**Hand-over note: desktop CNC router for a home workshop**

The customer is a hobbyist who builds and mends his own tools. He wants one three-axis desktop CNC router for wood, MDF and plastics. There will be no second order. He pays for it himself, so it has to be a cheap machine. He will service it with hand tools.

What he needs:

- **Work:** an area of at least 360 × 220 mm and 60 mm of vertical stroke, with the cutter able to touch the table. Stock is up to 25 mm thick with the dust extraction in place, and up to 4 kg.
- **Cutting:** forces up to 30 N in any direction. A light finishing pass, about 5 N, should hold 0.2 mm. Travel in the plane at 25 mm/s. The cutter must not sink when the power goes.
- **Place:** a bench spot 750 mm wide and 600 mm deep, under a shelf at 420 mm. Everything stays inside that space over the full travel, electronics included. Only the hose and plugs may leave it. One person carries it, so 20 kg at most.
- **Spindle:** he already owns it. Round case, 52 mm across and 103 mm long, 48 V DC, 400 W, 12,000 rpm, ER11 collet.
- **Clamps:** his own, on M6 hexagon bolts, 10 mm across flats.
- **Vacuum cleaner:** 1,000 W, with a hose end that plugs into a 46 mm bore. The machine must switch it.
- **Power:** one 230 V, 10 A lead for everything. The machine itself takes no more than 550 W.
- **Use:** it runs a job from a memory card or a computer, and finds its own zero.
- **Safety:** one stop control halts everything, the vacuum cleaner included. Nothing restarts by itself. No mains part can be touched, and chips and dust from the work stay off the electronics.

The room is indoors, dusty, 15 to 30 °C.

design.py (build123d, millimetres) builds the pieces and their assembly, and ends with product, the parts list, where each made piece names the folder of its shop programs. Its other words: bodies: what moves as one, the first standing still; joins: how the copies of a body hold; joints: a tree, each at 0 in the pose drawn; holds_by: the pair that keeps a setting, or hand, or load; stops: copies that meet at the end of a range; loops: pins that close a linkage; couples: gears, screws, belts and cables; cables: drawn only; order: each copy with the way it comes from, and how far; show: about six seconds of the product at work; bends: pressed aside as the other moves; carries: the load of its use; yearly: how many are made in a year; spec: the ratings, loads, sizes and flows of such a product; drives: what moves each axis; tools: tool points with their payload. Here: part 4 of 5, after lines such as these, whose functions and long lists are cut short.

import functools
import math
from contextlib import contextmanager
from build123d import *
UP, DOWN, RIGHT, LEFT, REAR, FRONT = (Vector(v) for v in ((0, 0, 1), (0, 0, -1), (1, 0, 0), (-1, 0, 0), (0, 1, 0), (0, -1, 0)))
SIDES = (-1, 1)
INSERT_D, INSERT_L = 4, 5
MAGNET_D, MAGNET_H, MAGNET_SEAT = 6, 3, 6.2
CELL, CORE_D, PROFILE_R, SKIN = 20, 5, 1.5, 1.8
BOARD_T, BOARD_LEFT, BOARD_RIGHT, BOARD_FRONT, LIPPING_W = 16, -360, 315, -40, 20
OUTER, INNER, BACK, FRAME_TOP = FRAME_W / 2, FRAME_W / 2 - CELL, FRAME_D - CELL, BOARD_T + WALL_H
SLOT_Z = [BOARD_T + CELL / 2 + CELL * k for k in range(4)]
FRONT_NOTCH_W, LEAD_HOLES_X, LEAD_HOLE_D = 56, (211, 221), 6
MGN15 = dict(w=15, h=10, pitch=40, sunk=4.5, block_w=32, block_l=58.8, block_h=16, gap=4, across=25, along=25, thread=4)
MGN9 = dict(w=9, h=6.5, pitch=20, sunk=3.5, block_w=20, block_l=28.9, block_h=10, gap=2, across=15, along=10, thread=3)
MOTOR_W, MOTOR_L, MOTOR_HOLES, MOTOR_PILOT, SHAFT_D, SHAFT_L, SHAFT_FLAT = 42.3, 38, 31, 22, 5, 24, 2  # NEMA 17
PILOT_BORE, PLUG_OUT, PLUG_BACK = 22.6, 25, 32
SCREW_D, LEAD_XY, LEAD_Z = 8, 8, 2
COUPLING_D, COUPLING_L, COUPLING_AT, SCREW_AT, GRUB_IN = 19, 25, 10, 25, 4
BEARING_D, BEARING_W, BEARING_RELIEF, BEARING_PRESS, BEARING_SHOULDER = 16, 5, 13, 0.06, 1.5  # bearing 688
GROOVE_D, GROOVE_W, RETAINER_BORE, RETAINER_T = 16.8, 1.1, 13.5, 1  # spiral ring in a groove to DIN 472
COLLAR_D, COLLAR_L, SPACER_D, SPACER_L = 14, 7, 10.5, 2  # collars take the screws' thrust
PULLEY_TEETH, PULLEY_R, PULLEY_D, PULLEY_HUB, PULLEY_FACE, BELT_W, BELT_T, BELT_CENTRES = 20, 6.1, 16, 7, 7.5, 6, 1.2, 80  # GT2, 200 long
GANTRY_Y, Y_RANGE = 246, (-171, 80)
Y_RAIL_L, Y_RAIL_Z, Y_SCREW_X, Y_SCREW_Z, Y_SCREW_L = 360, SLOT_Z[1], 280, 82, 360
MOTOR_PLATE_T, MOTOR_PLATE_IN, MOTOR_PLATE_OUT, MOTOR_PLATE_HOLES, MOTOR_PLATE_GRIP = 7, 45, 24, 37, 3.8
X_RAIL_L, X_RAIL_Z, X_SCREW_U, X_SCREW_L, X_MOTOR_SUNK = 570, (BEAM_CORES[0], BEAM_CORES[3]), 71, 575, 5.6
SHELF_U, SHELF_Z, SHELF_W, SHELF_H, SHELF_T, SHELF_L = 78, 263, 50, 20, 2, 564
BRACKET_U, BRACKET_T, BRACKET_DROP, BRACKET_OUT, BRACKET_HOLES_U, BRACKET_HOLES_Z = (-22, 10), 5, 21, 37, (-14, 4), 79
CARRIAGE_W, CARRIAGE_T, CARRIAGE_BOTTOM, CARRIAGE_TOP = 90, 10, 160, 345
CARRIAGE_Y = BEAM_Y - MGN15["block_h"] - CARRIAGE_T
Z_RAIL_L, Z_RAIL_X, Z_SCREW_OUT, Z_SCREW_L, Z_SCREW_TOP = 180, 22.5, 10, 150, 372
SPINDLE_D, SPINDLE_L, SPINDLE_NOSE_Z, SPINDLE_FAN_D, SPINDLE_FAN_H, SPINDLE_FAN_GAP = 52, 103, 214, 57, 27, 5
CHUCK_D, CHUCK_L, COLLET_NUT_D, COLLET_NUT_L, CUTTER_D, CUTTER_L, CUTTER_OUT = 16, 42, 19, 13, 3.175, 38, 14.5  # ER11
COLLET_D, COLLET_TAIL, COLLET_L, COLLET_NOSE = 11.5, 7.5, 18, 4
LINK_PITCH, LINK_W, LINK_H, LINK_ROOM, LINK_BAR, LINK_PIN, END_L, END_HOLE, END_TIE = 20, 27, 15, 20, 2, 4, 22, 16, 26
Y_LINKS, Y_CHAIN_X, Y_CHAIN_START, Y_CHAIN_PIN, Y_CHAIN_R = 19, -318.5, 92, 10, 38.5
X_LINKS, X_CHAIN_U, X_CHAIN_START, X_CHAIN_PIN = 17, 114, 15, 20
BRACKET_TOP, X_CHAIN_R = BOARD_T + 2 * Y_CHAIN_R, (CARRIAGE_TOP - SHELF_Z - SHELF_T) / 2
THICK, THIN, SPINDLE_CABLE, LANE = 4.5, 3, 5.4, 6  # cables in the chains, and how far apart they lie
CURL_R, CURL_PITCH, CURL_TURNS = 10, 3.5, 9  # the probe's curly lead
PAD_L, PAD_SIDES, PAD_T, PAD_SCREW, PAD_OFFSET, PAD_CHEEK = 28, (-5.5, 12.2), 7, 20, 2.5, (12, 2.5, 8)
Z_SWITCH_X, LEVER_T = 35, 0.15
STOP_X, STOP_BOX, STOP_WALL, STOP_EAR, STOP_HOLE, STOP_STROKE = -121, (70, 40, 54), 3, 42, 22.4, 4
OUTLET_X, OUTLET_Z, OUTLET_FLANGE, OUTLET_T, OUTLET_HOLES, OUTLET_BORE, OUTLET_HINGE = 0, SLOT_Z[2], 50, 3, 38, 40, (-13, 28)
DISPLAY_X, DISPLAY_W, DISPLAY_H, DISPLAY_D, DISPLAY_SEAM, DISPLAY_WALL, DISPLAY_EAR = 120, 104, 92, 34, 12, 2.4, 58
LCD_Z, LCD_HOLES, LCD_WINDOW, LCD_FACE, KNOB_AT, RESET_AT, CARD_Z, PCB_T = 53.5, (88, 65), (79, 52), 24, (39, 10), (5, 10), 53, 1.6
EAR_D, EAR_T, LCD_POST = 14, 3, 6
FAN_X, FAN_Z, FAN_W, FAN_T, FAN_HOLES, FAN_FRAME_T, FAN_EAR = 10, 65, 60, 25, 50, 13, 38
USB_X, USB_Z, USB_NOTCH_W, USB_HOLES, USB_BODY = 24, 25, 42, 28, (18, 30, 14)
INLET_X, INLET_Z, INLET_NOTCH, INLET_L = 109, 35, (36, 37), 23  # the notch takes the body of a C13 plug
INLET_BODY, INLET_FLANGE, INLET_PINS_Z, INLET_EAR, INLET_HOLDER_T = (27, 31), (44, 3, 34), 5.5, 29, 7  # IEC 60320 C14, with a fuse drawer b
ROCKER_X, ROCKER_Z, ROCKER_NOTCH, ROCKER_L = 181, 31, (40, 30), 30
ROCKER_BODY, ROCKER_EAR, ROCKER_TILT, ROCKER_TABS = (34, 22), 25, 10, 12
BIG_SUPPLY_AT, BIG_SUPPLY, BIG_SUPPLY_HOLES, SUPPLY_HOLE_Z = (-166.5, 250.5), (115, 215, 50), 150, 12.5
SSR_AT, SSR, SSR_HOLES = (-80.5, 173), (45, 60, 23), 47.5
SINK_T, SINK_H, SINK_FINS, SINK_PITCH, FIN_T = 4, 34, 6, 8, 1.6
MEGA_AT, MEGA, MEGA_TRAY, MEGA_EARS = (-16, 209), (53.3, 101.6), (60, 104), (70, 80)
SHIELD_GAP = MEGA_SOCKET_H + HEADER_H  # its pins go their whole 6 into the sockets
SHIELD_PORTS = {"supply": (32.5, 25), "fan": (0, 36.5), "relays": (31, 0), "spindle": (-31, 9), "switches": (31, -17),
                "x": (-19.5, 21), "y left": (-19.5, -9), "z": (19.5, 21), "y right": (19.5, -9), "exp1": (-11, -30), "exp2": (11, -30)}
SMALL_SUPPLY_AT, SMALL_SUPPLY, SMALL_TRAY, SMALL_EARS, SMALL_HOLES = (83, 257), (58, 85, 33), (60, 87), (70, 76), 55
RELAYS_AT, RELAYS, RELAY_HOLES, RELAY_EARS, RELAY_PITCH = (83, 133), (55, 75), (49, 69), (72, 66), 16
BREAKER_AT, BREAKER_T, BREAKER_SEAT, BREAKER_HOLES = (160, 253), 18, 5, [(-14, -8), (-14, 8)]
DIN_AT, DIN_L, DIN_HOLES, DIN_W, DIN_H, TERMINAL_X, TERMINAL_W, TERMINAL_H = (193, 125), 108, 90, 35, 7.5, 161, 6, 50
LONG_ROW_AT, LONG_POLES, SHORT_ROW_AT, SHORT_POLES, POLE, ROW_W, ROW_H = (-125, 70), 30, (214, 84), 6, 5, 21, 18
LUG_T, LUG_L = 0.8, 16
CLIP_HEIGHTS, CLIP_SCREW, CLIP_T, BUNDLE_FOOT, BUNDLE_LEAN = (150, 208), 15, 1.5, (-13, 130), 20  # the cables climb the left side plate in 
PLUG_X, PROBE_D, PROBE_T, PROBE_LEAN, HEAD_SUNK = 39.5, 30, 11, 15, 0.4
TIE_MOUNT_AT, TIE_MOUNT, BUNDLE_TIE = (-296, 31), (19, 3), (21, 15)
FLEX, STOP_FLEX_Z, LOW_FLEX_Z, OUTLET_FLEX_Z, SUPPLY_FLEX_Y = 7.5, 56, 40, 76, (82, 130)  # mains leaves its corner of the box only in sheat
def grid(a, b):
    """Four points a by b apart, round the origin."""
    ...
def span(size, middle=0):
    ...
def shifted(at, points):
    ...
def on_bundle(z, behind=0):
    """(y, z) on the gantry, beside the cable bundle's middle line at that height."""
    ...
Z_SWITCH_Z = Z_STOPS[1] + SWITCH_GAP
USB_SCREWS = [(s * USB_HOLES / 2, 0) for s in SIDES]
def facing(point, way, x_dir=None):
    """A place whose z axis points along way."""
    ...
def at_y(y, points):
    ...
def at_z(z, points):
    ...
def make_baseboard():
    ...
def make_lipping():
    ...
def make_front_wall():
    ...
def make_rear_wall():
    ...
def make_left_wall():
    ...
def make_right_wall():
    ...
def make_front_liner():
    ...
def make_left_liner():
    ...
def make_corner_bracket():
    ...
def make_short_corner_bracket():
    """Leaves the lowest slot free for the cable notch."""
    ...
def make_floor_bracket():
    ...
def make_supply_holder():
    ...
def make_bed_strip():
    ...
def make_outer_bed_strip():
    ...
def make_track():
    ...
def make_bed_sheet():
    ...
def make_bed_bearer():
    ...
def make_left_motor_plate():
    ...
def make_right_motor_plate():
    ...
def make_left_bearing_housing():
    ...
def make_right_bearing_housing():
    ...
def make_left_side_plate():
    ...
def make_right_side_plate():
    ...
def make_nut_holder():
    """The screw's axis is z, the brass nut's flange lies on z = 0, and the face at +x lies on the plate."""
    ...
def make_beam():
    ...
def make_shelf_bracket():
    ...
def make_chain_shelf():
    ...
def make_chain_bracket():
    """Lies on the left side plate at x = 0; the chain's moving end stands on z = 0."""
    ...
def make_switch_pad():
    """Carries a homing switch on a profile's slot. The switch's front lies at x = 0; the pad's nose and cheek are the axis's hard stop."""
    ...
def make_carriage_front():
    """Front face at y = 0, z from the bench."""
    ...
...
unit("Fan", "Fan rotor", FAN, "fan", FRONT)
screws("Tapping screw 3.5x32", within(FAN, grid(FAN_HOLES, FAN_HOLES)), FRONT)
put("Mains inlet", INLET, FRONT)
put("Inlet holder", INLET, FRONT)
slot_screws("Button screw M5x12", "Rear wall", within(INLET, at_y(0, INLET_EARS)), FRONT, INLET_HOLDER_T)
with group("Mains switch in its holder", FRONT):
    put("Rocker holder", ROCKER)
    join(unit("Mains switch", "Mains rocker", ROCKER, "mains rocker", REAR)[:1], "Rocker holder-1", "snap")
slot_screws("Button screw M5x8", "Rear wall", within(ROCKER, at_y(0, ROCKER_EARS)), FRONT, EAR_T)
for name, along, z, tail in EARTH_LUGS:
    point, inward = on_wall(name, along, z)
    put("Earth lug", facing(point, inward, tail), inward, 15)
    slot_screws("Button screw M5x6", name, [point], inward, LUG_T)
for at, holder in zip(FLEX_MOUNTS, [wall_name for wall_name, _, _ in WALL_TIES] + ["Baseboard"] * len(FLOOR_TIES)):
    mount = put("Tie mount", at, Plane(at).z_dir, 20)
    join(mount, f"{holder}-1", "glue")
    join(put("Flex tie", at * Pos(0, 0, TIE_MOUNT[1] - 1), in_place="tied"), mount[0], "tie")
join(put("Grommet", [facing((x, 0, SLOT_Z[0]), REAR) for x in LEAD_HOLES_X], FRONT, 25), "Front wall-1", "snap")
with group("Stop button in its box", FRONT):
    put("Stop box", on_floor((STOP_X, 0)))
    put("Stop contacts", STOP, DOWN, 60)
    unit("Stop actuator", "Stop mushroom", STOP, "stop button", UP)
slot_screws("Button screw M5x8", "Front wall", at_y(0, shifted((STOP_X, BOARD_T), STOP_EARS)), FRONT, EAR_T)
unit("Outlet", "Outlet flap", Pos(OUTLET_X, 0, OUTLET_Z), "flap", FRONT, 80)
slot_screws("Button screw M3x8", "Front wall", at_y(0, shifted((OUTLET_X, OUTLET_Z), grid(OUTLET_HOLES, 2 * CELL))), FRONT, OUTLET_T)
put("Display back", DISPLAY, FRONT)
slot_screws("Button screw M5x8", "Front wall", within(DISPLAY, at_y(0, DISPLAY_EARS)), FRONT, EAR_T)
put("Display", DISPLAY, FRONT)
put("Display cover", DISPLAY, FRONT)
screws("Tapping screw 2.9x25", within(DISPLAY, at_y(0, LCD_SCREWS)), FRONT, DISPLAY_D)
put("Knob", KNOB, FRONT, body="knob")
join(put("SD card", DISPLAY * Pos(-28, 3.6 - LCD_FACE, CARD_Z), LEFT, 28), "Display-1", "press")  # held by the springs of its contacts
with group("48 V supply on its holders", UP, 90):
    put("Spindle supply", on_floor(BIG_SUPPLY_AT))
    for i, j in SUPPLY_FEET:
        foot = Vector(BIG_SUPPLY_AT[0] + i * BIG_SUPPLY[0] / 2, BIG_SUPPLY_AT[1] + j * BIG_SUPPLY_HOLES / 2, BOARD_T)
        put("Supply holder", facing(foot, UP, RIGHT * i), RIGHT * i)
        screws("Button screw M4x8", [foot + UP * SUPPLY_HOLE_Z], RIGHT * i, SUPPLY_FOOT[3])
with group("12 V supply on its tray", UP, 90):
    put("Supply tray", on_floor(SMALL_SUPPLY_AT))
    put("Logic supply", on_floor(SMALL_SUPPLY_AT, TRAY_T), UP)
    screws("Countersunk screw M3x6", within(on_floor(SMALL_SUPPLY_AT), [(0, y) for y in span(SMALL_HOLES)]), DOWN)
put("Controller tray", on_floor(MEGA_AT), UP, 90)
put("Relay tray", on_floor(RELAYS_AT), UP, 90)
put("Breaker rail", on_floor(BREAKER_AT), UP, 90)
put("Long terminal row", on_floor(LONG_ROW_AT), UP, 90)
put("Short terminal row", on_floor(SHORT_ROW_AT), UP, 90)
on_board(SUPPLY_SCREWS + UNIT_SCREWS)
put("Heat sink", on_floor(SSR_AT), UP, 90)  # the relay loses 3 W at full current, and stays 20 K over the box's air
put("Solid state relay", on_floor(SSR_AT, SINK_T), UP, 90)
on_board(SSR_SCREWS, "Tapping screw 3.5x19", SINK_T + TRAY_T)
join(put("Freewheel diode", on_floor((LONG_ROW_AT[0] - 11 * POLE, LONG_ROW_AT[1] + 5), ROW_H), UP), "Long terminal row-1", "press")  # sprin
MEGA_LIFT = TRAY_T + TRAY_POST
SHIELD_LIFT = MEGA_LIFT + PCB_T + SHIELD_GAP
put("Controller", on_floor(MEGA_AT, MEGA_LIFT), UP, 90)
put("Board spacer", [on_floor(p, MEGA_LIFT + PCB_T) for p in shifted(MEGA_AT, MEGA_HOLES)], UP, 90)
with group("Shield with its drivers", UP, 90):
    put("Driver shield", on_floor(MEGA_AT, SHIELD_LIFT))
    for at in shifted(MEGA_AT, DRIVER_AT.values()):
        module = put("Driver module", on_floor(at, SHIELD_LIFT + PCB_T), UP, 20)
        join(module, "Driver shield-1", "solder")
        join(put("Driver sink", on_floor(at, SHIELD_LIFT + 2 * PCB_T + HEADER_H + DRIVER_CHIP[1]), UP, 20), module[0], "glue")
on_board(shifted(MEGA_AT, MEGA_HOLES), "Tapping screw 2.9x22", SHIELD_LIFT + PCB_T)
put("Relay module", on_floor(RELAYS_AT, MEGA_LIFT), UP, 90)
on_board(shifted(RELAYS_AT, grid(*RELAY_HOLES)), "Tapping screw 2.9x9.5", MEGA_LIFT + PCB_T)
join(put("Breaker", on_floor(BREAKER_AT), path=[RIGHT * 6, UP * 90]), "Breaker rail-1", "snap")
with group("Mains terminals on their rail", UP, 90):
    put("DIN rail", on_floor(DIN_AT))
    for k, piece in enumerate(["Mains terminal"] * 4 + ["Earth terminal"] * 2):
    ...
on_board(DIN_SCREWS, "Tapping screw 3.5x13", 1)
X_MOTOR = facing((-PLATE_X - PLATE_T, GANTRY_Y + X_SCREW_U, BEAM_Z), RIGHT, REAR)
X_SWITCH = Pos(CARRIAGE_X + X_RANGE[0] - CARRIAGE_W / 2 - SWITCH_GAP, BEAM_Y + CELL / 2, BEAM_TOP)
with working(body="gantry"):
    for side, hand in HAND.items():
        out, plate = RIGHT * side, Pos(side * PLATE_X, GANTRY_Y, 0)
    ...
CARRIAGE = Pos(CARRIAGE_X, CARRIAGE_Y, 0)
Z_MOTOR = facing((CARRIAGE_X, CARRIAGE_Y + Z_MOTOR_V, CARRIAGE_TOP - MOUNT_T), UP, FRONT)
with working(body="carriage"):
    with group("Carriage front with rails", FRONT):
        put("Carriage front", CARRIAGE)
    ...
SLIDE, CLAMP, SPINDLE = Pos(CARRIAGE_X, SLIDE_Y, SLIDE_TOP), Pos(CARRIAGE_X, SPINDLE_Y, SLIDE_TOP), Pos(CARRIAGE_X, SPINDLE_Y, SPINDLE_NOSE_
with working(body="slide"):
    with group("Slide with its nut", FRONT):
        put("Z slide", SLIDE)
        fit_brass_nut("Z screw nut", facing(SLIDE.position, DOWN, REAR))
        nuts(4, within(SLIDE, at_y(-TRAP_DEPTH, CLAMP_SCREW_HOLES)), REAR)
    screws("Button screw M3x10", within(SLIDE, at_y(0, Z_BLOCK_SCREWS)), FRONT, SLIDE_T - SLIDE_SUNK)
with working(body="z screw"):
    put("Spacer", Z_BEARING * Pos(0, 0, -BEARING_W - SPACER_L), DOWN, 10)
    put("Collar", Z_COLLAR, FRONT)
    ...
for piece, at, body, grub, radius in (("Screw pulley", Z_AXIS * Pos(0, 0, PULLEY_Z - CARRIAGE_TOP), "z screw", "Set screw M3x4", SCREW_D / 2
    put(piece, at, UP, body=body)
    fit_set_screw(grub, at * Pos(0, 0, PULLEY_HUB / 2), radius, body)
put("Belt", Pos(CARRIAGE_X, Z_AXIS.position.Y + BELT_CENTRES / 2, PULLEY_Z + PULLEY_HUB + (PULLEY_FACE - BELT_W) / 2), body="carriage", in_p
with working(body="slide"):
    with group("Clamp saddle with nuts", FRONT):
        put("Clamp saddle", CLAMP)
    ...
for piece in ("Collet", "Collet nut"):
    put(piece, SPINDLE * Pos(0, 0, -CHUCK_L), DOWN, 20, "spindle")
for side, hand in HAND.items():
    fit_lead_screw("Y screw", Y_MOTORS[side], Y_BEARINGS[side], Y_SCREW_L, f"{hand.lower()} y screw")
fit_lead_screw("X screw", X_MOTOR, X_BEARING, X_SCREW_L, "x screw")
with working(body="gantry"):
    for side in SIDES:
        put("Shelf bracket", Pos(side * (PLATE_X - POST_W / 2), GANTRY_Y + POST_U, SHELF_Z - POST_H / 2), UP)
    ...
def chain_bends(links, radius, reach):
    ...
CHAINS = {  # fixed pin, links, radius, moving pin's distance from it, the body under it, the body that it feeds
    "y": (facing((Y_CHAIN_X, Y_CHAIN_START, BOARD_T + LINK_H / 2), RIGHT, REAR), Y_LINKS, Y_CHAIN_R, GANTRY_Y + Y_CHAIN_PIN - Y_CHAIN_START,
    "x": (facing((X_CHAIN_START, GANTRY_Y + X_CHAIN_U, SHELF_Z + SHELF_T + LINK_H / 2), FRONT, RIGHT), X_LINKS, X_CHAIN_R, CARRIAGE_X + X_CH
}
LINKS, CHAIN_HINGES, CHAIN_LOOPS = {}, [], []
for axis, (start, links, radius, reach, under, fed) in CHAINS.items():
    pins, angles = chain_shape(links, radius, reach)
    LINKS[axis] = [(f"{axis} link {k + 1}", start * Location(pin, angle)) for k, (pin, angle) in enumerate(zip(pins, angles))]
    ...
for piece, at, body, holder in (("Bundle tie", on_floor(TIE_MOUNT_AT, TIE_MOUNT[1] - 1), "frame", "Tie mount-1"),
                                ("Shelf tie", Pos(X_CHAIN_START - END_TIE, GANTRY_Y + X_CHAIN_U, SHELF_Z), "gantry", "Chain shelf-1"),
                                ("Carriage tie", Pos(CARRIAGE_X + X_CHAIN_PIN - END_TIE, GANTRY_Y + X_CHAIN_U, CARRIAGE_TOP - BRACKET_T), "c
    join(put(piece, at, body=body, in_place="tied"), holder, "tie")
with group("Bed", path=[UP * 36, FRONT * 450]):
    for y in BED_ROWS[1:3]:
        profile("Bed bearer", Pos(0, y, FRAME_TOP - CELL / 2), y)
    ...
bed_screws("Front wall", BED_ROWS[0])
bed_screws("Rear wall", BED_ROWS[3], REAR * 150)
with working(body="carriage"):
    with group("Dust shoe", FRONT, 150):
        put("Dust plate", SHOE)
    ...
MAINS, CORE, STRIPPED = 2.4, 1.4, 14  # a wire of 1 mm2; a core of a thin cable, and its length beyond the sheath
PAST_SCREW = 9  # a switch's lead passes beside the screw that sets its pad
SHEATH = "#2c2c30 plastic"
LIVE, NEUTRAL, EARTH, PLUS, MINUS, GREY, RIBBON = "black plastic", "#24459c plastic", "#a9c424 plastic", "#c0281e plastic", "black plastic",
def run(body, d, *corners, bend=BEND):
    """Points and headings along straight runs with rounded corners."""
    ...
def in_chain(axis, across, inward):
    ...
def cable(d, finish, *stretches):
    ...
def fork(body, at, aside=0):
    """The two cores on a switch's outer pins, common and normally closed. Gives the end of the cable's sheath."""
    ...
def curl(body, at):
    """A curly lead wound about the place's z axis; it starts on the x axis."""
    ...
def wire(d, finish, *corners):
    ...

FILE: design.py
def port(name, height, dx=0, dy=0):
    """From a connector of the shield straight up to that height."""
    x, y = shifted(MEGA_AT, [SHIELD_PORTS[name]])[0]
    return (x + dx, y + dy, BOARD_T + SHIELD_LIFT + PCB_T), (x + dx, y + dy, height)


INLET_BACK, ROCKER_BACK, STOP_BACK = BACK - INLET_L, BACK - ROCKER_L, 14.5 - STOP_BOX[1] / 2
FLEX_OUT, LAY = TIE_MOUNT[1] + FLEX / 2, 1.3  # a flex's middle over the face that it is tied to, and its cores beside that middle
ALONG_RIGHT, ALONG_FRONT, ALONG_FLOOR = INNER - FLEX_OUT, CELL + FLEX_OUT, BOARD_T + FLEX_OUT
TERMINAL = [TERMINAL_X + k * TERMINAL_W for k in range(6)]
LOW_FRONT, LOW_REAR = span(84, DIN_AT[1])
HIGH_FRONT, HIGH_REAR = span(48, DIN_AT[1])
ROW_FRONT, ROW_REAR = span(ROW_W, LONG_ROW_AT[1])
# Each core has its own pole of the long row. From the left: 3 spindle plus and the diode's cathode, 5 earth, 6 spindle minus, 7 to 10 Z motor, 11 to 14 X motor,
# 15 to 20 X switch, Z switch and probe, 21 and 22 left Y switch, 23 to 26 left Y motor
Y_SWITCH_POLE, Y_MOTOR_POLE = (LONG_ROW_AT[0] + (k - (LONG_POLES + 1) / 2) * POLE for k in (22, 24))
SMALL_FRONT, BIG_FRONT, RELAY_SIDE = SMALL_SUPPLY_AT[1] - SMALL_SUPPLY[1] / 2, BIG_SUPPLY_AT[1] - BIG_SUPPLY[1] / 2 + 1, RELAYS_AT[0] + RELAYS[0] / 2

SSR_TERMINALS = at_z(BOARD_T + SINK_T + SSR[2] - 3, shifted(SSR_AT, grid(27, SSR[1] - 14)))  # output plus (2), input plus (3), output minus (1), input minus (4)

# Mains: inlet, stop button, mains switch, breaker, terminals. One flex of four cores goes to the stop button and back
SWITCH_OUT, SWITCH_IN = span(ROCKER_TABS, ROCKER_X)
LIVE_TAB, NEUTRAL_TAB = span(ROCKER_TABS, ROCKER_Z)
BREAKER_FRONT, BREAKER_REAR = span(90, BREAKER_AT[1])
PINS_Z, STOP_START, STOP_END = INLET_Z + INLET_PINS_Z, Vector(205, 312, STOP_FLEX_Z), Vector(STOP_X + 10, ALONG_FRONT - 11, 29)
wire(FLEX, SHEATH, STOP_START, (ALONG_RIGHT, STOP_START.Y, STOP_FLEX_Z), (ALONG_RIGHT, 70, STOP_FLEX_Z), (200, ALONG_FRONT, STOP_FLEX_Z), (90, ALONG_FRONT, STOP_FLEX_Z),
     (40, ALONG_FRONT, LOW_FLEX_Z), (-72, ALONG_FRONT, LOW_FLEX_Z), STOP_END + Vector(11, 11, 0), STOP_END)
for finish, side, tab_z, bend_y in ((LIVE, -1, LIVE_TAB, 313), (NEUTRAL, 1, NEUTRAL_TAB, 320)):
    x, going, coming = INLET_X + 7 * side, *(STOP_START + Vector(0, dy, side * LAY) for dy in (-LAY, LAY))
    wire(MAINS, finish, (x, INLET_BACK, PINS_Z - 2), (x, 323 + 3 * side, PINS_Z - 2), going + LEFT * 65, going)
    wire(MAINS, finish, (SWITCH_IN, ROCKER_BACK, tab_z), (SWITCH_IN, bend_y, tab_z), coming + LEFT * 15, coming)
    for pole, dx in ((1, 12), (-1, 5)):
        cable(MAINS, finish, [["frame", STOP_END + Vector(-side, side, pole * LAY), FRONT + LEFT], ["frame", (STOP_X - side * dx, STOP_BACK, 31), FRONT]])
wire(MAINS, LIVE, (SWITCH_OUT, ROCKER_BACK, LIVE_TAB), (SWITCH_OUT, BREAKER_REAR, LIVE_TAB))
wire(MAINS, LIVE, (SWITCH_OUT, BREAKER_FRONT, 25), (SWITCH_OUT, 198, 25), (TERMINAL[0], 180, 28), (TERMINAL[0], LOW_REAR, 28))
wire(MAINS, NEUTRAL, (SWITCH_OUT, ROCKER_BACK, NEUTRAL_TAB), (SWITCH_OUT, 310, NEUTRAL_TAB), (TERMINAL[2], 200, 52), (TERMINAL[2], HIGH_REAR, 52))

# Earth: from the inlet to the earth terminals, and from there to each wall
wire(MAINS, EARTH, (INLET_X, INLET_BACK, PINS_Z + 2), (INLET_X, 328, PINS_Z + 2), (112, 310, 60), (138, 200, 58), (TERMINAL[4], 185, 58), (TERMINAL[4], HIGH_REAR, 58))
wire(MAINS, EARTH, (215, BACK - 2.5, SLOT_Z[2] - LUG_L), (215, BACK - 2.5, 40), (215, 325, 42), (224, 210, 50), (TERMINAL[5], 180, 58), (TERMINAL[5], HIGH_REAR, 58))
wire(MAINS, EARTH, (INNER - 2.5, 175 + LUG_L, SLOT_Z[1]), (INNER - 2.5, 202, SLOT_Z[1]), (TERMINAL[5], 202, 38), (TERMINAL[5], LOW_REAR, 38))
wire(MAINS, EARTH, (2.5 - INNER, 60 + LUG_L, SLOT_Z[1]), (2.5 - INNER, 90, SLOT_Z[1]), (-40, 90, 40), (30, 64, 22), (TERMINAL[5], 64, 32), (TERMINAL[5], LOW_FRONT, 32))
wire(MAINS, EARTH, (160 + LUG_L, CELL + 2.5, SLOT_Z[2]), (TERMINAL[5], CELL + 2.5, SLOT_Z[2]), (TERMINAL[5], HIGH_FRONT, 60))

# From the terminals to the supplies, the relays and the outlet
for finish, k, z, y, x in ((LIVE, 1, 36, 188, 99), (NEUTRAL, 2, 40, 184, 91), (EARTH, 4, 44, 180, 83)):
    wire(MAINS, finish, (TERMINAL[k], LOW_REAR, z), (TERMINAL[k], y, z), (x, y + 4, 30), (x, SMALL_FRONT, 30))
wire(MAINS, LIVE, (TERMINAL[0], HIGH_FRONT, 58), (TERMINAL[0], 90, 58), (129, 90, 50), (129, 109, 31), (RELAY_SIDE, 109, 31))
wire(MAINS, LIVE, (TERMINAL[1], HIGH_FRONT, 58), (TERMINAL[1], 87, 58), (133, 87, 58), (132, 125, 31), (RELAY_SIDE, 125, 31))
SUPPLY_START, SUPPLY_END = Vector(112, SUPPLY_FLEX_Y[0], ALONG_FLOOR), Vector(-102, SUPPLY_FLEX_Y[1], ALONG_FLOOR)
wire(FLEX, SHEATH, SUPPLY_START, (40, SUPPLY_START.Y, ALONG_FLOOR), (8, SUPPLY_END.Y, ALONG_FLOOR), SUPPLY_END)
for finish, lay, x, *source in ((LIVE, REAR, -123.5, (RELAY_SIDE, 104, 31), (126, 104, 31)), (NEUTRAL, UP, -133, (TERMINAL[3], LOW_FRONT, 38), (TERMINAL[3], 73, 38)),
                                (EARTH, FRONT, -142.5, (TERMINAL[4], LOW_FRONT, 38), (TERMINAL[4], 69, 38))):
    start, end = SUPPLY_START + lay * 1.5 * LAY, SUPPLY_END + lay * 1.5 * LAY
    wire(MAINS, finish, *source, start + RIGHT * 18, start)
    wire(MAINS, finish, end, end + LEFT * 5, (x, end.Y, 32), (x, BIG_FRONT, 32))
OUTLET_START, OUTLET_END = Vector(140, 72, OUTLET_FLEX_Z), Vector(40, ALONG_FRONT + 22, OUTLET_FLEX_Z)
wire(FLEX, SHEATH, OUTLET_START, (OUTLET_START.X, ALONG_FRONT, OUTLET_FLEX_Z), (OUTLET_END.X + 22, ALONG_FRONT, OUTLET_FLEX_Z), OUTLET_END)
for finish, lay, x, z, *source in ((LIVE, LEFT, 9.5, OUTLET_Z, (RELAY_SIDE, 120, 31), (124, 120, 31), (126, 108, 74)), (NEUTRAL, DOWN, -9.5, OUTLET_Z, (TERMINAL[2], HIGH_FRONT, 62), (TERMINAL[2], 91, 62)),
                                   (EARTH, UP, 0, OUTLET_Z + 8, (TERMINAL[4], HIGH_FRONT, 62), (TERMINAL[4], 88, 62), (170, 88, 78))):
    start, end = OUTLET_START + lay * 1.5 * LAY, OUTLET_END + lay * 1.5 * LAY
    wire(MAINS, finish, *source, start + REAR * 16, start)
    wire(MAINS, finish, end, end + Vector(-8, 8, 0), (x, end.Y + 8 - x / 3, z), (x, 30, z))

# 48 V and 12 V
wire(MAINS, PLUS, (-190, BIG_FRONT, 32), (-190, 120, 32), (-187.5, ROW_REAR, 26))
wire(MAINS, MINUS, (-161.5, BIG_FRONT, 32), (-161.5, 126, 32), (-115, 126, 62), SSR_TERMINALS[2] + UP * 18, SSR_TERMINALS[2])
wire(MAINS, MINUS, SSR_TERMINALS[0], SSR_TERMINALS[0] + UP * 14, (-94, 114, 46), (-172.5, 112, 28), (-172.5, ROW_REAR, 26))
wire(MAINS, EARTH, (-142.5, BIG_FRONT, 35), (-142.5, 132, 35), (-150, 118, 35), (-177.5, 116, 35), (-177.5, ROW_REAR, 28))  # for the spindle's case
SHIELD_INLET = Vector(port("supply", 0)[0]) + Vector(4.5, 0, 4)
for finish, x, lane, z, dy in ((PLUS, 67, 38, 30, -2.5), (MINUS, 75, 44, 42, 2.5)):  # the shield's terminal has its plus toward the front
    wire(2, finish, (x, SMALL_FRONT, 30), (x, lane + 159, 30), (lane, lane + 159, z), (lane, SHIELD_INLET.Y + dy, SHIELD_INLET.Z), SHIELD_INLET + REAR * dy)
wire(CORE, EARTH, (73, SMALL_FRONT, 27), (73, SMALL_FRONT - 8, 27), (85, SMALL_FRONT - 8, 27), (85, SMALL_FRONT, 27))  # earths all that a hand can touch of the 12 V and 5 V circuits
for finish, dx in ((PLUS, -1), (MINUS, 1)):
    wire(1.5, finish, *port("fan", 56, dx), (FAN_X - 27 + dx, 300, 52), (FAN_X - 27 + dx, FAN.position.Y, 52))

# From the shield to relays, terminal rows, display and USB socket; those that cross the 48 V supply's flex pass high above it
wire(3, "#7a2a6e plastic", *port("x", 68), (-48, 205, 68), (-48, 140, 68), (-48, 104, 27), (-142.5, 104, 27), (-142.5, ROW_REAR, 27))
wire(3, NEUTRAL, *port("y left", 62), (-53, 176, 62), (-53, 140, 62), (-53, 108, 34), (Y_MOTOR_POLE, 108, 34), (Y_MOTOR_POLE, ROW_REAR, 27))
wire(3, "#1f7a4a plastic", *port("z", 71), (-15, 200, 71), (-28, 140, 68), (-34, 100, 22), (-162.5, 100, 22), (-162.5, ROW_REAR, 24))
wire(3, MINUS, *port("switches", 62), (-10, 160, 66), (-22, 130, 63), (-26, 95, 22), (-107.5, 95, 22), (-107.5, ROW_REAR, 24))
for d, finish, source, x, y, pole_x in ((3, PLUS, port("y right", 68), 22, 46, 211.5), (2, MINUS, port("switches", 58, 0, -5), 27, 50, 221.5)):
    pole = Vector(pole_x, SHORT_ROW_AT[1] + 5, BOARD_T + ROW_H - 4)
    wire(d, finish, *source, (x, 165, 64), (x, 88, 60), (x + 24, y, BOARD_T + d / 2), (x + 174, y, BOARD_T + d / 2), (x + 182, y + 12, 46), pole + UP * 16, pole)
RELAY_HEADER = Vector(RELAYS_AT[0] - RELAYS[0] / 2 + 3.2, RELAYS_AT[1], BOARD_T + MEGA_LIFT + PCB_T + 8.5)
wire(2.5, "#e07a1e plastic", *port("relays", 60), (42, 190, 60), RELAY_HEADER + UP * 18, RELAY_HEADER)
for finish, dy, terminal in ((PLUS, 1.3, SSR_TERMINALS[1]), (MINUS, -1.3, SSR_TERMINALS[3])):
    wire(1.5, finish, *port("spindle", 60, 0, dy), (terminal.X, terminal.Y, 60 + dy), terminal)
for name, x in (("exp1", DISPLAY_X - 12), ("exp2", DISPLAY_X + 12)):
    wire(1, RIBBON, *port(name, 56), (x - 130, 140, 56), (x - 60, 75, 44), (x, 45, 30), (x, -7, 30), (x, -7, BOARD_T + 30), (x, 10 - LCD_FACE, BOARD_T + 30))
wire(4, MINUS, (MEGA_AT[0] + 11.4, MEGA_AT[1] + MEGA[1] / 2 + 6, 32), (MEGA_AT[0] + 11.4, 282, 32), (USB_X, 312, USB_Z), (USB_X, BACK - EAR_T - USB_BODY[1], USB_Z))

# Y motors and the Y switches
Y_PLUG_Y, Y_PLUG_Z, SHORT_FRONT = -MOTOR_PLATE_T - PLUG_BACK, Y_SCREW_Z - PLUG_OUT, SHORT_ROW_AT[1] - ROW_W / 2
cable(3.5, MINUS, run("frame", 3.5, (-Y_SCREW_X, Y_PLUG_Y, Y_PLUG_Z), (-Y_SCREW_X, Y_PLUG_Y, 21), (-338, -26, 22), (-338, 18, 31), (-296, 25, 31), (-274, 28, 30.5), (-250, 28, 30.5), bend=6),
      run("frame", 3.5, (-240, 28, 30.5), (-228, 28, 30.5), (-197.5, 34, 50), (Y_MOTOR_POLE, 34, 50), (Y_MOTOR_POLE, LONG_ROW_AT[1] - 5, 50), (Y_MOTOR_POLE, LONG_ROW_AT[1] - 5, BOARD_T + ROW_H)))
wire(3.5, MINUS, (Y_SCREW_X, Y_PLUG_Y, Y_PLUG_Z), (Y_SCREW_X, Y_PLUG_Y, 22), (LEAD_HOLES_X[0], -30, SLOT_Z[0]), (LEAD_HOLES_X[0], SHORT_FRONT, SLOT_Z[0]))
LEFT_SHEATH, RIGHT_SHEATH = (fork("frame", on_pad(Y_SWITCHES[side]), PAST_SCREW - PAD_OFFSET) for side in SIDES)
wire(THIN, GREY, RIGHT_SHEATH, (RIGHT_SHEATH.X, 11, RIGHT_SHEATH.Z), (311, 11, 30), (311, -20, 40), (LEAD_HOLES_X[1], -17, SLOT_Z[0]), (LEAD_HOLES_X[1], SHORT_FRONT, SLOT_Z[0]))
wire(THIN, GREY, LEFT_SHEATH, (LEFT_SHEATH.X, 10, LEFT_SHEATH.Z), (-314, 10, 48), (-314, 31, 31.4), (-290, 31, 31.4), (-270, 34, 33), (-232, 34, 33), (-205, 42, 54), (Y_SWITCH_POLE, 42, 54),
     (Y_SWITCH_POLE, LONG_ROW_AT[1] - 5, 54), (Y_SWITCH_POLE, LONG_ROW_AT[1] - 5, BOARD_T + ROW_H))

# To the gantry and the carriage: three thick cables on the outside of the Y chain's bend, three thin ones on the inside
LAYER = {SPINDLE_CABLE: -2.7, THICK: -2.9, THIN: 3}


def to_gantry(d, pole_x, lane):
    """From the long row, out through the left wall and along the Y chain."""
    x, y, z = Y_CHAIN_X + LANE * lane, 44.5 + 5.8 * lane, BOARD_T + LINK_H / 2 + LAYER[d]
    return run("frame", d, (pole_x, ROW_FRONT, z + 2), (pole_x - ROW_FRONT + y, y, z + 2), (-235, y, z + 3), (x, y - 17, z + 1), (x, Y_CHAIN_START - 12, z)) + in_chain("y", LANE * lane, LAYER[d])


def off_chain(d, lane):
    """Out of the Y chain's moving end and round to the vertical."""
    x, z, y = Y_CHAIN_X + LANE * lane, BRACKET_TOP + LINK_H / 2 - LAYER[d], GANTRY_Y + BUNDLE_FOOT[0] - LAYER[d]
    return (x, GANTRY_Y + Y_CHAIN_PIN, z), (x, y, z)


def up_the_plate(d, lane, top):
    x = -310 + 5 * lane
    return *off_chain(d, lane), *[Vector(x, GANTRY_Y, 0) + Vector(0, *on_bundle(z, -LAYER[d])) for z in (BUNDLE_FOOT[1] + 8, top)]


def to_carriage(d, pole_x, lane, x_lane, rise):
    """Up the side plate, round the end of the shelf, through the tie and along the X chain."""
    y, z = GANTRY_Y + X_CHAIN_U + LANE * x_lane, SHELF_Z + SHELF_T + LINK_BAR + d / 2
    round_the_end = (-295 - LANE * x_lane, GANTRY_Y + SHELF_U + 8 + 3 * x_lane, z + 2)
    return to_gantry(d, pole_x, lane) + run("gantry", d, *up_the_plate(d, lane, rise), round_the_end, (-255, y, z), (X_CHAIN_START - END_HOLE, y, z)) + in_chain("x", -LANE * x_lane, 0)


def on_carriage(d, x_lane, *corners):
    """From the X chain's moving end, through the tie; x counts from the middle of the carriage, y from its front face."""
    v, z = GANTRY_Y + X_CHAIN_U + LANE * x_lane - CARRIAGE_Y, CARRIAGE_TOP + LINK_BAR + d / 2
    return run("carriage", d, *within(CARRIAGE, [(X_CHAIN_PIN - END_HOLE, v, z), (corners[0], v, z), *corners[1:]]))


Z_PLUG = Z_MOTOR.position - CARRIAGE.position + Vector(-PLUG_OUT, 0, -PLUG_BACK)
Z_SHEATH = fork("carriage", CARRIAGE * facing((Z_SWITCH_X, 0, Z_SWITCH_Z), FRONT, DOWN)) - CARRIAGE.position
cable(SPINDLE_CABLE, GREY, to_carriage(SPINDLE_CABLE, -182.5, 1, -1, 260), on_carriage(SPINDLE_CABLE, -1, -26, (-26, 96, 295), (44, 40, 295), (42, 36, 355), (PLUG_X, 9, 355)))
cable(THICK, GREY, to_carriage(THICK, -162.5, 0, 1, 258), on_carriage(THICK, 1, -33, (-46, Z_PLUG.Y, Z_PLUG.Z), Z_PLUG))
cable(THIN, GREY, to_carriage(THIN, -112.5, 0, 0, 270), on_carriage(THIN, 0, -20, (-20, 106, 290), (28, 64, 289), (33, 29, 289), (33, 28, 353), (30, Z_SHEATH.Y, 353), Z_SHEATH))
X_PLUG, X_SHEATH = X_MOTOR.position + Vector(-PLUG_BACK, 0, -PLUG_OUT), fork("gantry", on_pad(X_SWITCH), -PAST_SCREW - PAD_OFFSET)
cable(THICK, GREY, to_gantry(THICK, -142.5, -1), run("gantry", THICK, *off_chain(THICK, -1), Vector(off_chain(THICK, -1)[1]) + UP * 30, X_PLUG + DOWN * 22, X_PLUG))
cable(THIN, GREY, to_gantry(THIN, -122.5, 1), run("gantry", THIN, *up_the_plate(THIN, 1, 245), (-301, GANTRY_Y + 28, X_SHEATH.Z), (-285, X_SHEATH.Y, X_SHEATH.Z), X_SHEATH))

# The probe's lead forks to the puck and to the clip; its curls pull out to 750, and reach the whole bed
PROBE_LEAD, CLIP_BEND, CLIP_LEAD = within(PROBE, [(0, -PROBE_D / 2, PROBE_T / 2), (PROBE_D / 2 + 4, 0, PROBE_T / 2), (3.6, 23, PROBE_T + 3.5)])
PROBE_FORK = PROBE_LEAD + Vector(0, -16, -30)
CLIMB, CURL_START = Vector(0, 0.7, 0.7), Vector(off_chain(THIN, -1)[1]) + UP * 20
cable(THIN, MINUS, to_gantry(THIN, -102.5, -1), run("gantry", THIN, *off_chain(THIN, -1), CURL_START + DOWN * 6), curl("gantry", facing(CURL_START + LEFT * CURL_R, FRONT, RIGHT)),
      [["gantry", CURL_START + Vector(-9, -10, 22), Vector(-0.2, 1, 0.2)], ["gantry", PROBE_FORK, CLIMB]])
cable(CORE, MINUS, [["gantry", PROBE_FORK + DOWN * CORE / 2, CLIMB], ["gantry", PROBE_LEAD, Plane(PROBE).y_dir]])
cable(CORE, MINUS, [["gantry", PROBE_FORK + UP * CORE / 2, CLIMB], ["gantry", CLIP_BEND, Plane(PROBE).y_dir], ["gantry", CLIP_LEAD, -Plane(PROBE).x_dir]])

# From the plug to the spindle: plus, minus and the earth of its case, each with slack for the Z stroke
PLUG, SPINDLE_SIDE = CARRIAGE * Pos(PLUG_X, CARRIAGE_T / 2, CARRIAGE_TOP), SPINDLE * Pos(SPINDLE_D / 2, 0, 0)
for finish, high, low, out in ((PLUS, 23, 97, 4), (MINUS, 19, 92, 1)):
    cable(MAINS, finish, [["carriage", within(PLUG, [(0, -4, high)])[0], FRONT], ["carriage", within(PLUG, [(10 + out, -17 - out, 0)])[0], DOWN],
                          ["slide", within(SPINDLE_SIDE, [(24 + out, 22, low - 24)])[0], FRONT], ["slide", within(SPINDLE_SIDE, [(0, 0, low)])[0], LEFT]])
cable(MAINS, GREY, [["carriage", within(PLUG, [(5, 0, 15)])[0], RIGHT], ["carriage", within(PLUG, [(85, -30, -14)])[0], Vector(0, -0.4, -0.9)], ["slide", within(SPINDLE_SIDE, [(0, 0, 84)])[0], LEFT]])

# ---------------------------------------------------------------- the product

WHITE, BLACK = "#ecebf0 plastic", "#1b1b1d plastic"
BARE_MDF, BARE_BOARD, VARNISHED_EDGE = "#e2d3a6 MDF", "#d8a962 MDF", "#c58a38 beech"
PRINTED = {
    WHITE: ["Corner bracket", "Short corner bracket", "Floor bracket", "Left side plate", "Right side plate", "Nut holder", "Switch pad", "Carriage front", "Sleeve wall", "Carriage rear", "Z bearing seat", "Z slide",
            "Dust plate", "Dust spout", "Display back", "Display cover", "Fan frame"],
    BLACK: ["Left bearing housing", "Right bearing housing", "Shelf bracket", "Chain bracket", "Left dust arm", "Right dust arm",
            "Brush ring", "Left liner"],
}
FLAME_RATED = ["Inlet holder", "Rocker holder", "Breaker rail", "Controller tray", "Relay tray", "Supply tray", "Stop box", "Supply holder", "Front liner"]  # near the mains: V-0 to UL 94, all from one black spool
STANDARDS = {"Cap screw": "ISO4762", "Button screw": "ISO7380", "Countersunk screw": "ISO10642", "Set screw": "ISO4026", "Tapping screw": "TAPPING", "Wood screw": "WOOD", "Nut": "ISO4032", "Washer": "ISO7089"}
PITCH = {3: 0.5, 4: 0.7, 5: 0.8, 6: 1, 14: 0.75, 22: 1.5}


def made(name, material, finish, **more):
    return {name: {"folder": name.lower().replace(" ", "_"), "material": material, "finish": finish, **more}}


def bought(name, material, finish, grams, threads=(), **more):
    return {"bought": name, "material": material, "finish": finish, "grams": grams, **({"threads": list(threads)} if threads else {}), **more}


def tapped(d, points, way, depth, male=False):
    return [{"male": male, "d": d, "pitch": PITCH[d], "from": Vector(p), "to": Vector(p) + way * depth} for p in points]


STEPPER, SPINDLE_NAME, FAN_NAME = "stepper motor NEMA 17 42A02C 12 V 1.5 A 0.42 N m", "DC spindle motor 52 mm 48 V 400 W 12000 rpm ER11", "fan 60 x 25 with brushless motor 12 V 1.2 W"
Y_SET, X_SET, Z_SET = (f"lead screw T8 x {lead}, {length} long, with brass nuts" for lead, length in ((LEAD_XY, Y_SCREW_L), (LEAD_XY, X_SCREW_L), (LEAD_Z, Z_SCREW_L)))
Y_GUIDE, X_GUIDE, Z_GUIDE = f"linear guide MGN15H, rail {Y_RAIL_L}", f"linear guide MGN15H, rail {X_RAIL_L}", f"linear guide MGN9C, rail {Z_RAIL_L}"
STOP_NAME, OUTLET_NAME, DISPLAY_NAME, SWITCH_NAME = "emergency stop mushroom head 22 mm, latching", "panel socket with flap 230 V 16 A", "display 128 x 64 with encoder knob and SD slot, 5 V", "lever micro switch D2F-L 5 V"
ROCKER_NAME = "snap-in rocker switch with thermal overload trip, two poles, 250 V 10 A"
PIECES = {
    **made("Baseboard", "MDF", BARE_BOARD),
    **made("Lipping", "beech", VARNISHED_EDGE),
    **{k: v for name in ("Front wall", "Rear wall", "Left wall", "Right wall", "Beam", "Bed bearer", "Track") for k, v in made(name, "aluminium 6063-T6", "anodised aluminium").items()},  # bought anodised, so that all cut faces are bare
    **made("Bed strip", "MDF", BARE_MDF),
    **made("Outer bed strip", "MDF", BARE_MDF),
    **made("Bed sheet", "PC V0", "clear"),
    **{k: v for name in ("Clamp saddle", "Clamp cap", "Left motor plate", "Right motor plate", "Z motor mount") for k, v in made(name, "ASA", BLACK).items()},  # the spindle and the Y and Z motors get too warm for PETG
    **made("Chain shelf", "PVC", WHITE),
    **made("Spout gasket", "foam", "black rubber"),
    **made("Filter mat", "foam", "black rubber"),  # open-cell, flame-retardant filter foam
    **made("Driver shield", "FR4", "#14181a plastic"),
    **{k: v for finish, names in PRINTED.items() for name in names for k, v in made(name, "PETG", finish).items()},
    **{k: v for name in FLAME_RATED for k, v in made(name, "PETG V0", BLACK).items()},
    **{name: {"bought": f"{STANDARDS[kind]} {size}"} for name in PLACES for kind, _, size in [name.rpartition(" ")] if kind in STANDARDS and size[-1].isdigit()},
    **{f"Slot nut M{d}": bought(f"sliding nut M{d} for slot 6", "steel", "zinc steel", 1.6, tapped(d, [(0, 0, -0.5)], DOWN, 4.1)) for d in (3, 5)},
    "Earthing nut M3": bought("serrated earthing nut M3 for slot 6", "steel", "zinc steel", 1.6, tapped(3, [(0, 0, -0.5)], DOWN, 4.1)),
    "Washer M3": bought("large washer ISO 7093 M3, 3.2 x 9 x 0.8", "steel", "zinc steel", 0.3),
    "Washer M6": bought("small washer ISO 7092 M6, 6.4 x 11 x 1.6", "steel", "zinc steel", 0.8),
    "Insert": {"bought": f"INSERT M3x{INSERT_L}"},
    "Magnet": {"bought": f"MAGNET {MAGNET_D}x{MAGNET_H}"},
    "Bearing outer ring": {"bought": "BEARING 688"},
    "Bearing inner ring": {"bought": "BEARING 688"},
    "Retaining ring": bought("spiral retaining ring for bore 16, flat wire 1.65 x 1", "spring steel", "steel", 0.6),
    "Y rail": bought(Y_GUIDE, "steel", "steel", 380),
    "X rail": bought(X_GUIDE, "steel", "steel", 600),
    "Z rail": bought(Z_GUIDE, "steel", "steel", 68),
    "Y block": bought(Y_GUIDE, "steel", "steel", 92, tapped(3, block_holes(MGN15), DOWN, MGN15["thread"])),
    "X block": bought(X_GUIDE, "steel", "steel", 92, tapped(3, block_holes(MGN15), DOWN, MGN15["thread"])),
    "Z block": bought(Z_GUIDE, "steel", "steel", 16, tapped(3, block_holes(MGN9), DOWN, MGN9["thread"])),
    "Stepper": bought(STEPPER, "steel", "#202124 paint", 205, tapped(3, at_z(0, grid(MOTOR_HOLES, MOTOR_HOLES)), DOWN, 5)),
    "Stepper rotor": bought(STEPPER, "steel", "steel", 65),
    "Coupling": bought("helical shaft coupling 19 x 25, bores 5 and 8", "aluminium", "aluminium", 14, tapped(4, [(0, SHAFT_D / 2, GRUB_IN)], REAR, 7) + tapped(4, [(0, SCREW_D / 2, COUPLING_L - GRUB_IN)], REAR, 5.5)),
    "Y screw": bought(Y_SET, "stainless steel 304", "stainless steel", 112),
    "X screw": bought(X_SET, "stainless steel 304", "stainless steel", 176),
    "Z screw": bought(Z_SET, "stainless steel 304", "stainless steel", 47),
    "Y screw nut": bought(Y_SET, "brass", "brass", 8),
    "X screw nut": bought(X_SET, "brass", "brass", 8),
    "Z screw nut": bought(Z_SET, "brass", "brass", 8),
    "Collar": bought("shaft collar 8 x 14 x 7", "steel", "zinc steel", 5.5, tapped(3, [(0, SCREW_D / 2, COLLAR_L / 2)], REAR, 3)),
    "Spacer": bought("spacer ring 8 x 10.5 x 2", "steel", "steel", 0.6),
    "Screw pulley": bought("GT2 pulley, 20 teeth, bore 8", "aluminium", "aluminium", 4.5, tapped(3, [(0, SCREW_D / 2, PULLEY_HUB / 2)], REAR, 4)),
    "Motor pulley": bought("GT2 pulley, 20 teeth, bore 5", "aluminium", "aluminium", 6, tapped(3, [(0, SHAFT_D / 2, PULLEY_HUB / 2)], REAR, 5.5)),
    "Belt": bought("toothed belt 200-2GT, 6 wide", "rubber", "black rubber", 2),
    "Spindle motor": bought(SPINDLE_NAME, "steel", "chrome", 480),
    "Spindle rotor": bought(SPINDLE_NAME, "steel", "chrome", 400, tapped(14, [(0, 0, COLLET_NUT_L - CHUCK_L)], DOWN, COLLET_NUT_L - COLLET_NOSE, True)),
    "Collet nut": bought("collet nut ER11", "steel", "blackened steel", 13, tapped(14, [(0, 0, COLLET_NUT_L)], DOWN, 10)),
    "Collet": bought("spring collet ER11, 1/8 inch", "spring steel", "steel", 7),
    "Cutter": bought("end mill HSS 1/8 inch x 38, hardened and ground", "steel", "steel", 2),
    "Strip brush": bought("strip brush 36 high, nylon bristles", "PA6", BLACK, 15),
    "Chain link": bought("drag chain link 10 x 20 R38", "PA6", BLACK, 3),
    "Chain foot": bought("drag chain end with pins 10 x 20", "PA6", BLACK, 3),
    "Chain head": bought("drag chain end with eyes 10 x 20", "PA6", BLACK, 3),
    "Cable clip": bought("nylon cable clip 16 x 19", "PA6", WHITE, 1),
    "Grommet": bought("rubber sleeve grommet 6 x 20, bore 3.8", "rubber", "black rubber", 0.5),
    "Tie mount": bought("self-adhesive cable tie mount 19 x 19", "PA6", WHITE, 1),
    **{f"{name} tie": bought("nylon cable tie 2.5 x 100", "PA6", WHITE, 0.2, flexible=True) for name in ("Bundle", "Shelf", "Carriage", "Flex")},

    "Spindle supply": bought("enclosed power supply 230 V to 48 V 8.3 A 400 W", "aluminium", "aluminium", 780, [t for s in SIDES for t in tapped(4, [(s * BIG_SUPPLY[0] / 2, y, SUPPLY_HOLE_Z) for y in span(BIG_SUPPLY_HOLES)], LEFT * s, 6)]),
    "Logic supply": bought("enclosed power supply 230 V to 12 V 5 A 60 W", "aluminium", "zinc steel", 150, tapped(3, [(0, y, 0) for y in span(SMALL_HOLES)], UP, 6)),
    "Solid state relay": bought("solid state relay for PWM to 15 kHz, MOSFET output 100 V DC 40 A, 30 milliohm, rises and falls in 2 microseconds, input 4 to 32 V", "PBT-GF30", "#d8d5cc plastic", 100),
    "Heat sink": bought("extruded heat sink with a flat land, 108 x 34, 45 long, 6 K/W", "aluminium", "aluminium", 87),
    "Driver module": bought("stepper driver module A4988, 8 to 35 V, 2 A", "FR4", "#1f7a4a plastic", 2),
    "Driver sink": bought("heat sink 9 x 9 x 12 with thermal adhesive", "aluminium", "aluminium", 1.5),
    "Freewheel diode": bought("Schottky diode 15SQ100, 100 V 15 A", "plastic", BLACK, 2),
    "Controller": bought("Arduino Mega 2560 board 5 V", "FR4", "#0f6c8c plastic", 37),
    "Board spacer": bought(f"nylon spacer 3.2 x 5 x {SHIELD_GAP:g}", "PA6", WHITE, 0.2),
    "Relay module": bought("relay module, 4 channels, coils 5 V, contacts 250 V 10 A", "FR4", "#2a5ca8 plastic", 58),
    "Breaker": bought("miniature circuit breaker 230 V C13", "PA6", "#dcdad4 plastic", 105),
    "DIN rail": bought(f"DIN rail TS35 x 7.5, {DIN_L} long", "steel", "zinc steel", 36),
    "Mains terminal": bought("two-tier rail terminal, tiers linked, 500 V 24 A", "PA6", "#8d9096 plastic", 16),
    "Earth terminal": bought("two-tier earth rail terminal", "PA6", "#9cc02a plastic", 20),
    "Terminal bridge": bought("plug-in bridge, 2 poles, 24 A", "copper", "#e07a1e plastic", 1.5),
    "Long terminal row": bought(f"push-in terminal strip, {LONG_POLES} poles, 16 A", "PA6", "#8d9096 plastic", 70),
    "Short terminal row": bought(f"push-in terminal strip, {SHORT_POLES} poles, 16 A", "PA6", "#8d9096 plastic", 15),
    "Earth lug": bought("serrated ring terminal M5", "copper", "tin", 1),
    "Fan": bought(FAN_NAME, "PBT-GF30", BLACK, 45),
    "Fan rotor": bought(FAN_NAME, "PBT-GF30", BLACK, 15),
    "Mains inlet": bought("IEC C14 inlet with flange and a drawer with two fuses T10A, 250 V 10 A", "PA6", BLACK, 18),
    "Mains switch": bought(ROCKER_NAME, "PA6", BLACK, 24),
    "Mains rocker": bought(ROCKER_NAME, "PA6", BLACK, 2),
    "USB socket": bought("USB B panel socket on a lead", "PVC", BLACK, 10, tapped(3, at_y(0, USB_SCREWS), FRONT, 6)),
    "Outlet": bought(OUTLET_NAME, "PA6", "#1d3fa0 plastic", 45),
    "Outlet flap": bought(OUTLET_NAME, "PA6", "#1d3fa0 plastic", 10),
    "Stop actuator": bought(STOP_NAME, "PA6", "#e0a020 plastic", 12, tapped(22, [(0, 0, -STOP_WALL)], DOWN, 11, True)),
    "Stop mushroom": bought(STOP_NAME, "PA6", "#d0202e plastic", 12),
    "Stop contacts": bought("contact block, two poles normally closed, 230 V 10 A", "PA6", BLACK, 35, tapped(22, [(0, 0, -STOP_WALL)], DOWN, 13)),
    "Display": bought(DISPLAY_NAME, "FR4", "#3a3a30 plastic", 110),
    "Knob": bought(DISPLAY_NAME, "ABS", BLACK, 2),
    "SD card": bought("SD card", "ABS", "#1a2a70 plastic", 2),
    "Homing switch": bought(SWITCH_NAME, "PBT-GF30", BLACK, 1),
    "Switch lever": bought(SWITCH_NAME, "stainless spring steel 301", "stainless steel", 0.1, flexible=True),
    "Spindle plug": bought("plug and socket, 3 poles, 60 V 10 A", "PA6", WHITE, 4),
    "Touch probe": bought("touch probe puck 30 x 11", "aluminium", "aluminium", 24),
    "Probe clip": bought("crocodile clip", "steel", "zinc steel", 4),
}


def slide(name, on, moves, at, axis, travel):
    return {"name": name, "type": "slide", "on": on, "moves": moves, "at": at, "axis": axis, "range": travel}


def turning(name, on, at):
    return {"name": name, "type": "hinge", "on": on, "moves": name, "at": at.position, "axis": Plane(at).z_dir}


def screw_couple(follows, drive, lead, screw, brass_nut):
    return {"follows": follows, "drive": drive, "ratio": -360 / lead, "between": [screw, brass_nut], "unit": True}


def cutting(k, steps):
    turn = 2 * math.pi * k / steps
    move = {"x": CUT_X * math.sin(turn), "y": CUT_Y * (math.cos(turn) - 1), "spindle": -720 - 150 * k, "fan": 720 + 100 * k}
    for axis, (_, links, radius, reach, _, _) in CHAINS.items():
        for (name, _), now, drawn in zip(LINKS[axis][:-1], chain_bends(links, radius, reach + move[axis]), chain_bends(links, radius, reach)):
            move[name] = now - drawn
    return {"move": move, "seconds": 4.5 / steps, "steady": True}


CUT_STEPS, CUT_X, CUT_Y, PLUNGE = 32, 105, 75, -42

if __name__ == "__main__":
    def copies(name, piece):
        return [at * piece for at in PLACES[name]]

    assembly = Compound(children=[
        *copies("Baseboard", make_baseboard()),  # Baseboard
        *copies("Lipping", make_lipping()),  # Lipping
        *copies("Left wall", make_left_wall()),  # Left wall
        *copies("Y rail", rail(MGN15, Y_RAIL_L)),  # Y rail
        *copies("Y block", block(MGN15)),  # Y block
        *copies("Left liner", make_left_liner()),  # Left liner
        *copies("Right wall", make_right_wall()),  # Right wall
        *copies("Front wall", make_front_wall()),  # Front wall
        *copies("Front liner", make_front_liner()),  # Front liner
        *copies("Rear wall", make_rear_wall()),  # Rear wall
        *copies("Short corner bracket", make_short_corner_bracket()),  # Short corner bracket
        *copies("Corner bracket", make_corner_bracket()),  # Corner bracket
        *copies("Floor bracket", make_floor_bracket()),  # Floor bracket
        *copies("Tie mount", make_tie_mount()),  # Tie mount
        *copies("Left bearing housing", make_left_bearing_housing()),  # Left bearing housing
        *copies("Bearing outer ring", ring(11, BEARING_D, BEARING_W)),  # Bearing outer ring
        *copies("Bearing inner ring", ring(SCREW_D, 10.6, BEARING_W)),  # Bearing inner ring
        *copies("Retaining ring", ring(RETAINER_BORE, GROOVE_D, RETAINER_T)),  # Retaining ring
        *copies("Left motor plate", make_left_motor_plate()),  # Left motor plate
        *copies("Stepper", make_stepper()),  # Stepper
        *copies("Stepper rotor", make_stepper_rotor()),  # Stepper rotor
        *copies("Coupling", make_coupling()),  # Coupling
        *copies("Right bearing housing", make_right_bearing_housing()),  # Right bearing housing
        *copies("Right motor plate", make_right_motor_plate()),  # Right motor plate
        *copies("Switch pad", make_switch_pad()),  # Switch pad
        *copies("Homing switch", make_switch()),  # Homing switch
        *copies("Switch lever", make_switch_lever()),  # Switch lever
        *copies("Fan frame", make_fan_frame()),  # Fan frame
        *copies("Filter mat", make_filter_mat()),  # Filter mat
        *copies("USB socket", make_usb_socket()),  # USB socket
        *copies("Fan", make_fan()),  # Fan
        *copies("Fan rotor", make_fan_rotor()),  # Fan rotor
        *copies("Mains inlet", make_mains_inlet()),  # Mains inlet
        *copies("Inlet holder", make_inlet_holder()),  # Inlet holder
        *copies("Rocker holder", make_rocker_holder()),  # Rocker holder
        *copies("Mains switch", make_mains_switch()),  # Mains switch
        *copies("Mains rocker", make_mains_rocker()),  # Mains rocker
        *copies("Earth lug", make_earth_lug()),  # Earth lug
        *copies("Flex tie", cable_tie(FLEX, FLEX + 1)),  # Flex tie
        *copies("Grommet", make_grommet()),  # Grommet
        *copies("Stop box", make_stop_box()),  # Stop box
        *copies("Stop contacts", make_stop_contacts()),  # Stop contacts
        *copies("Stop actuator", make_stop_actuator()),  # Stop actuator
        *copies("Stop mushroom", make_stop_mushroom()),  # Stop mushroom
        *copies("Outlet", make_outlet()),  # Outlet
        *copies("Outlet flap", make_outlet_flap()),  # Outlet flap
        *copies("Display back", make_display_back()),  # Display back
        *copies("Display", make_display()),  # Display
        *copies("Display cover", make_display_cover()),  # Display cover
        *copies("Knob", make_knob()),  # Knob
        *copies("SD card", make_sd_card()),  # SD card
        *copies("Spindle supply", make_big_supply()),  # Spindle supply
        *copies("Supply holder", make_supply_holder()),  # Supply holder
        *copies("Supply tray", make_supply_tray()),  # Supply tray
        *copies("Logic supply", make_small_supply()),  # Logic supply
        *copies("Controller tray", make_controller_tray()),  # Controller tray
        *copies("Relay tray", make_relay_tray()),  # Relay tray
        *copies("Breaker rail", make_breaker_rail()),  # Breaker rail
        *copies("Long terminal row", terminal_row(LONG_POLES)),  # Long terminal row
        *copies("Short terminal row", terminal_row(SHORT_POLES)),  # Short terminal row
        *copies("Heat sink", make_heat_sink()),  # Heat sink
        *copies("Solid state relay", make_solid_state_relay()),  # Solid state relay
        *copies("Freewheel diode", make_diode()),  # Freewheel diode
        *copies("Controller", make_mega()),  # Controller
        *copies("Board spacer", ring(3.2, 5, SHIELD_GAP)),  # Board spacer
        *copies("Driver shield", make_driver_shield()),  # Driver shield
        *copies("Driver module", make_driver_module()),  # Driver module
        *copies("Driver sink", make_driver_sink()),  # Driver sink
        *copies("Relay module", make_relay_module()),  # Relay module
        *copies("Breaker", make_breaker()),  # Breaker
        *copies("DIN rail", make_din_rail()),  # DIN rail
        *copies("Mains terminal", make_rail_terminal()),  # Mains terminal
        *copies("Earth terminal", make_rail_terminal()),  # Earth terminal
        *copies("Terminal bridge", make_terminal_bridge()),  # Terminal bridge
        *copies("Left side plate", make_left_side_plate()),  # Left side plate
        *copies("Nut holder", make_nut_holder()),  # Nut holder
        *copies("Y screw nut", make_brass_nut()),  # Y screw nut
        *copies("Right side plate", make_right_side_plate()),  # Right side plate
        *copies("Beam", make_beam()),  # Beam
        *copies("X rail", rail(MGN15, X_RAIL_L)),  # X rail
        *copies("X block", block(MGN15)),  # X block
        *copies("Carriage front", make_carriage_front()),  # Carriage front
        *copies("Insert", make_insert()),  # Insert
        *copies("Z rail", rail(MGN9, Z_RAIL_L)),  # Z rail
        *copies("Sleeve wall", make_sleeve_wall()),  # Sleeve wall
        *copies("Carriage rear", make_carriage_rear()),  # Carriage rear
        *copies("X screw nut", make_brass_nut()),  # X screw nut
        *copies("Z motor mount", make_z_motor_mount()),  # Z motor mount
        *copies("Z block", block(MGN9)),  # Z block
        *copies("Z bearing seat", make_z_bearing_seat()),  # Z bearing seat
        *copies("Spindle plug", make_spindle_plug()),  # Spindle plug
        *copies("Z slide", make_z_slide()),  # Z slide
        *copies("Z screw nut", make_brass_nut()),  # Z screw nut
        *copies("Spacer", ring(SCREW_D + 0.1, SPACER_D, SPACER_L)),  # Spacer
        *copies("Collar", make_collar()),  # Collar
        *copies("Z screw", lead_screw(Z_SCREW_L)),  # Z screw
        *copies("Screw pulley", pulley(SCREW_D)),  # Screw pulley
        *copies("Motor pulley", pulley(SHAFT_D)),  # Motor pulley
        *copies("Belt", make_belt()),  # Belt
        *copies("Clamp saddle", make_clamp_saddle()),  # Clamp saddle
        *copies("Spindle motor", make_spindle()),  # Spindle motor
        *copies("Spindle rotor", make_spindle_rotor()),  # Spindle rotor
        *copies("Clamp cap", make_clamp_cap()),  # Clamp cap
        *copies("Collet", make_collet()),  # Collet
        *copies("Collet nut", make_collet_nut()),  # Collet nut
        *copies("Y screw", lead_screw(Y_SCREW_L)),  # Y screw
        *copies("X screw", lead_screw(X_SCREW_L)),  # X screw
        *copies("Shelf bracket", make_shelf_bracket()),  # Shelf bracket
        *copies("Chain shelf", make_chain_shelf()),  # Chain shelf
        *copies("Chain bracket", make_chain_bracket()),  # Chain bracket
        *copies("Cable clip", make_cable_clip()),  # Cable clip
        *copies("Touch probe", make_probe()),  # Touch probe
        *copies("Magnet", make_magnet()),  # Magnet
        *copies("Probe clip", make_probe_clip()),  # Probe clip
        *copies("Chain foot", chain_end(False)),  # Chain foot
        *copies("Chain head", chain_end(True)),  # Chain head
        *copies("Chain link", make_chain_link()),  # Chain link
        *copies("Bundle tie", cable_tie(*BUNDLE_TIE)),  # Bundle tie
        *copies("Shelf tie", end_tie(SHELF_T)),  # Shelf tie
        *copies("Carriage tie", end_tie(BRACKET_T)),  # Carriage tie
        *copies("Bed bearer", make_bed_bearer()),  # Bed bearer
        *copies("Bed sheet", make_bed_sheet()),  # Bed sheet
        *copies("Bed strip", make_bed_strip()),  # Bed strip
        *copies("Outer bed strip", make_outer_bed_strip()),  # Outer bed strip
        *copies("Track", make_track()),  # Track
        *copies("Dust plate", make_dust_plate()),  # Dust plate
        *copies("Left dust arm", make_left_dust_arm()),  # Left dust arm
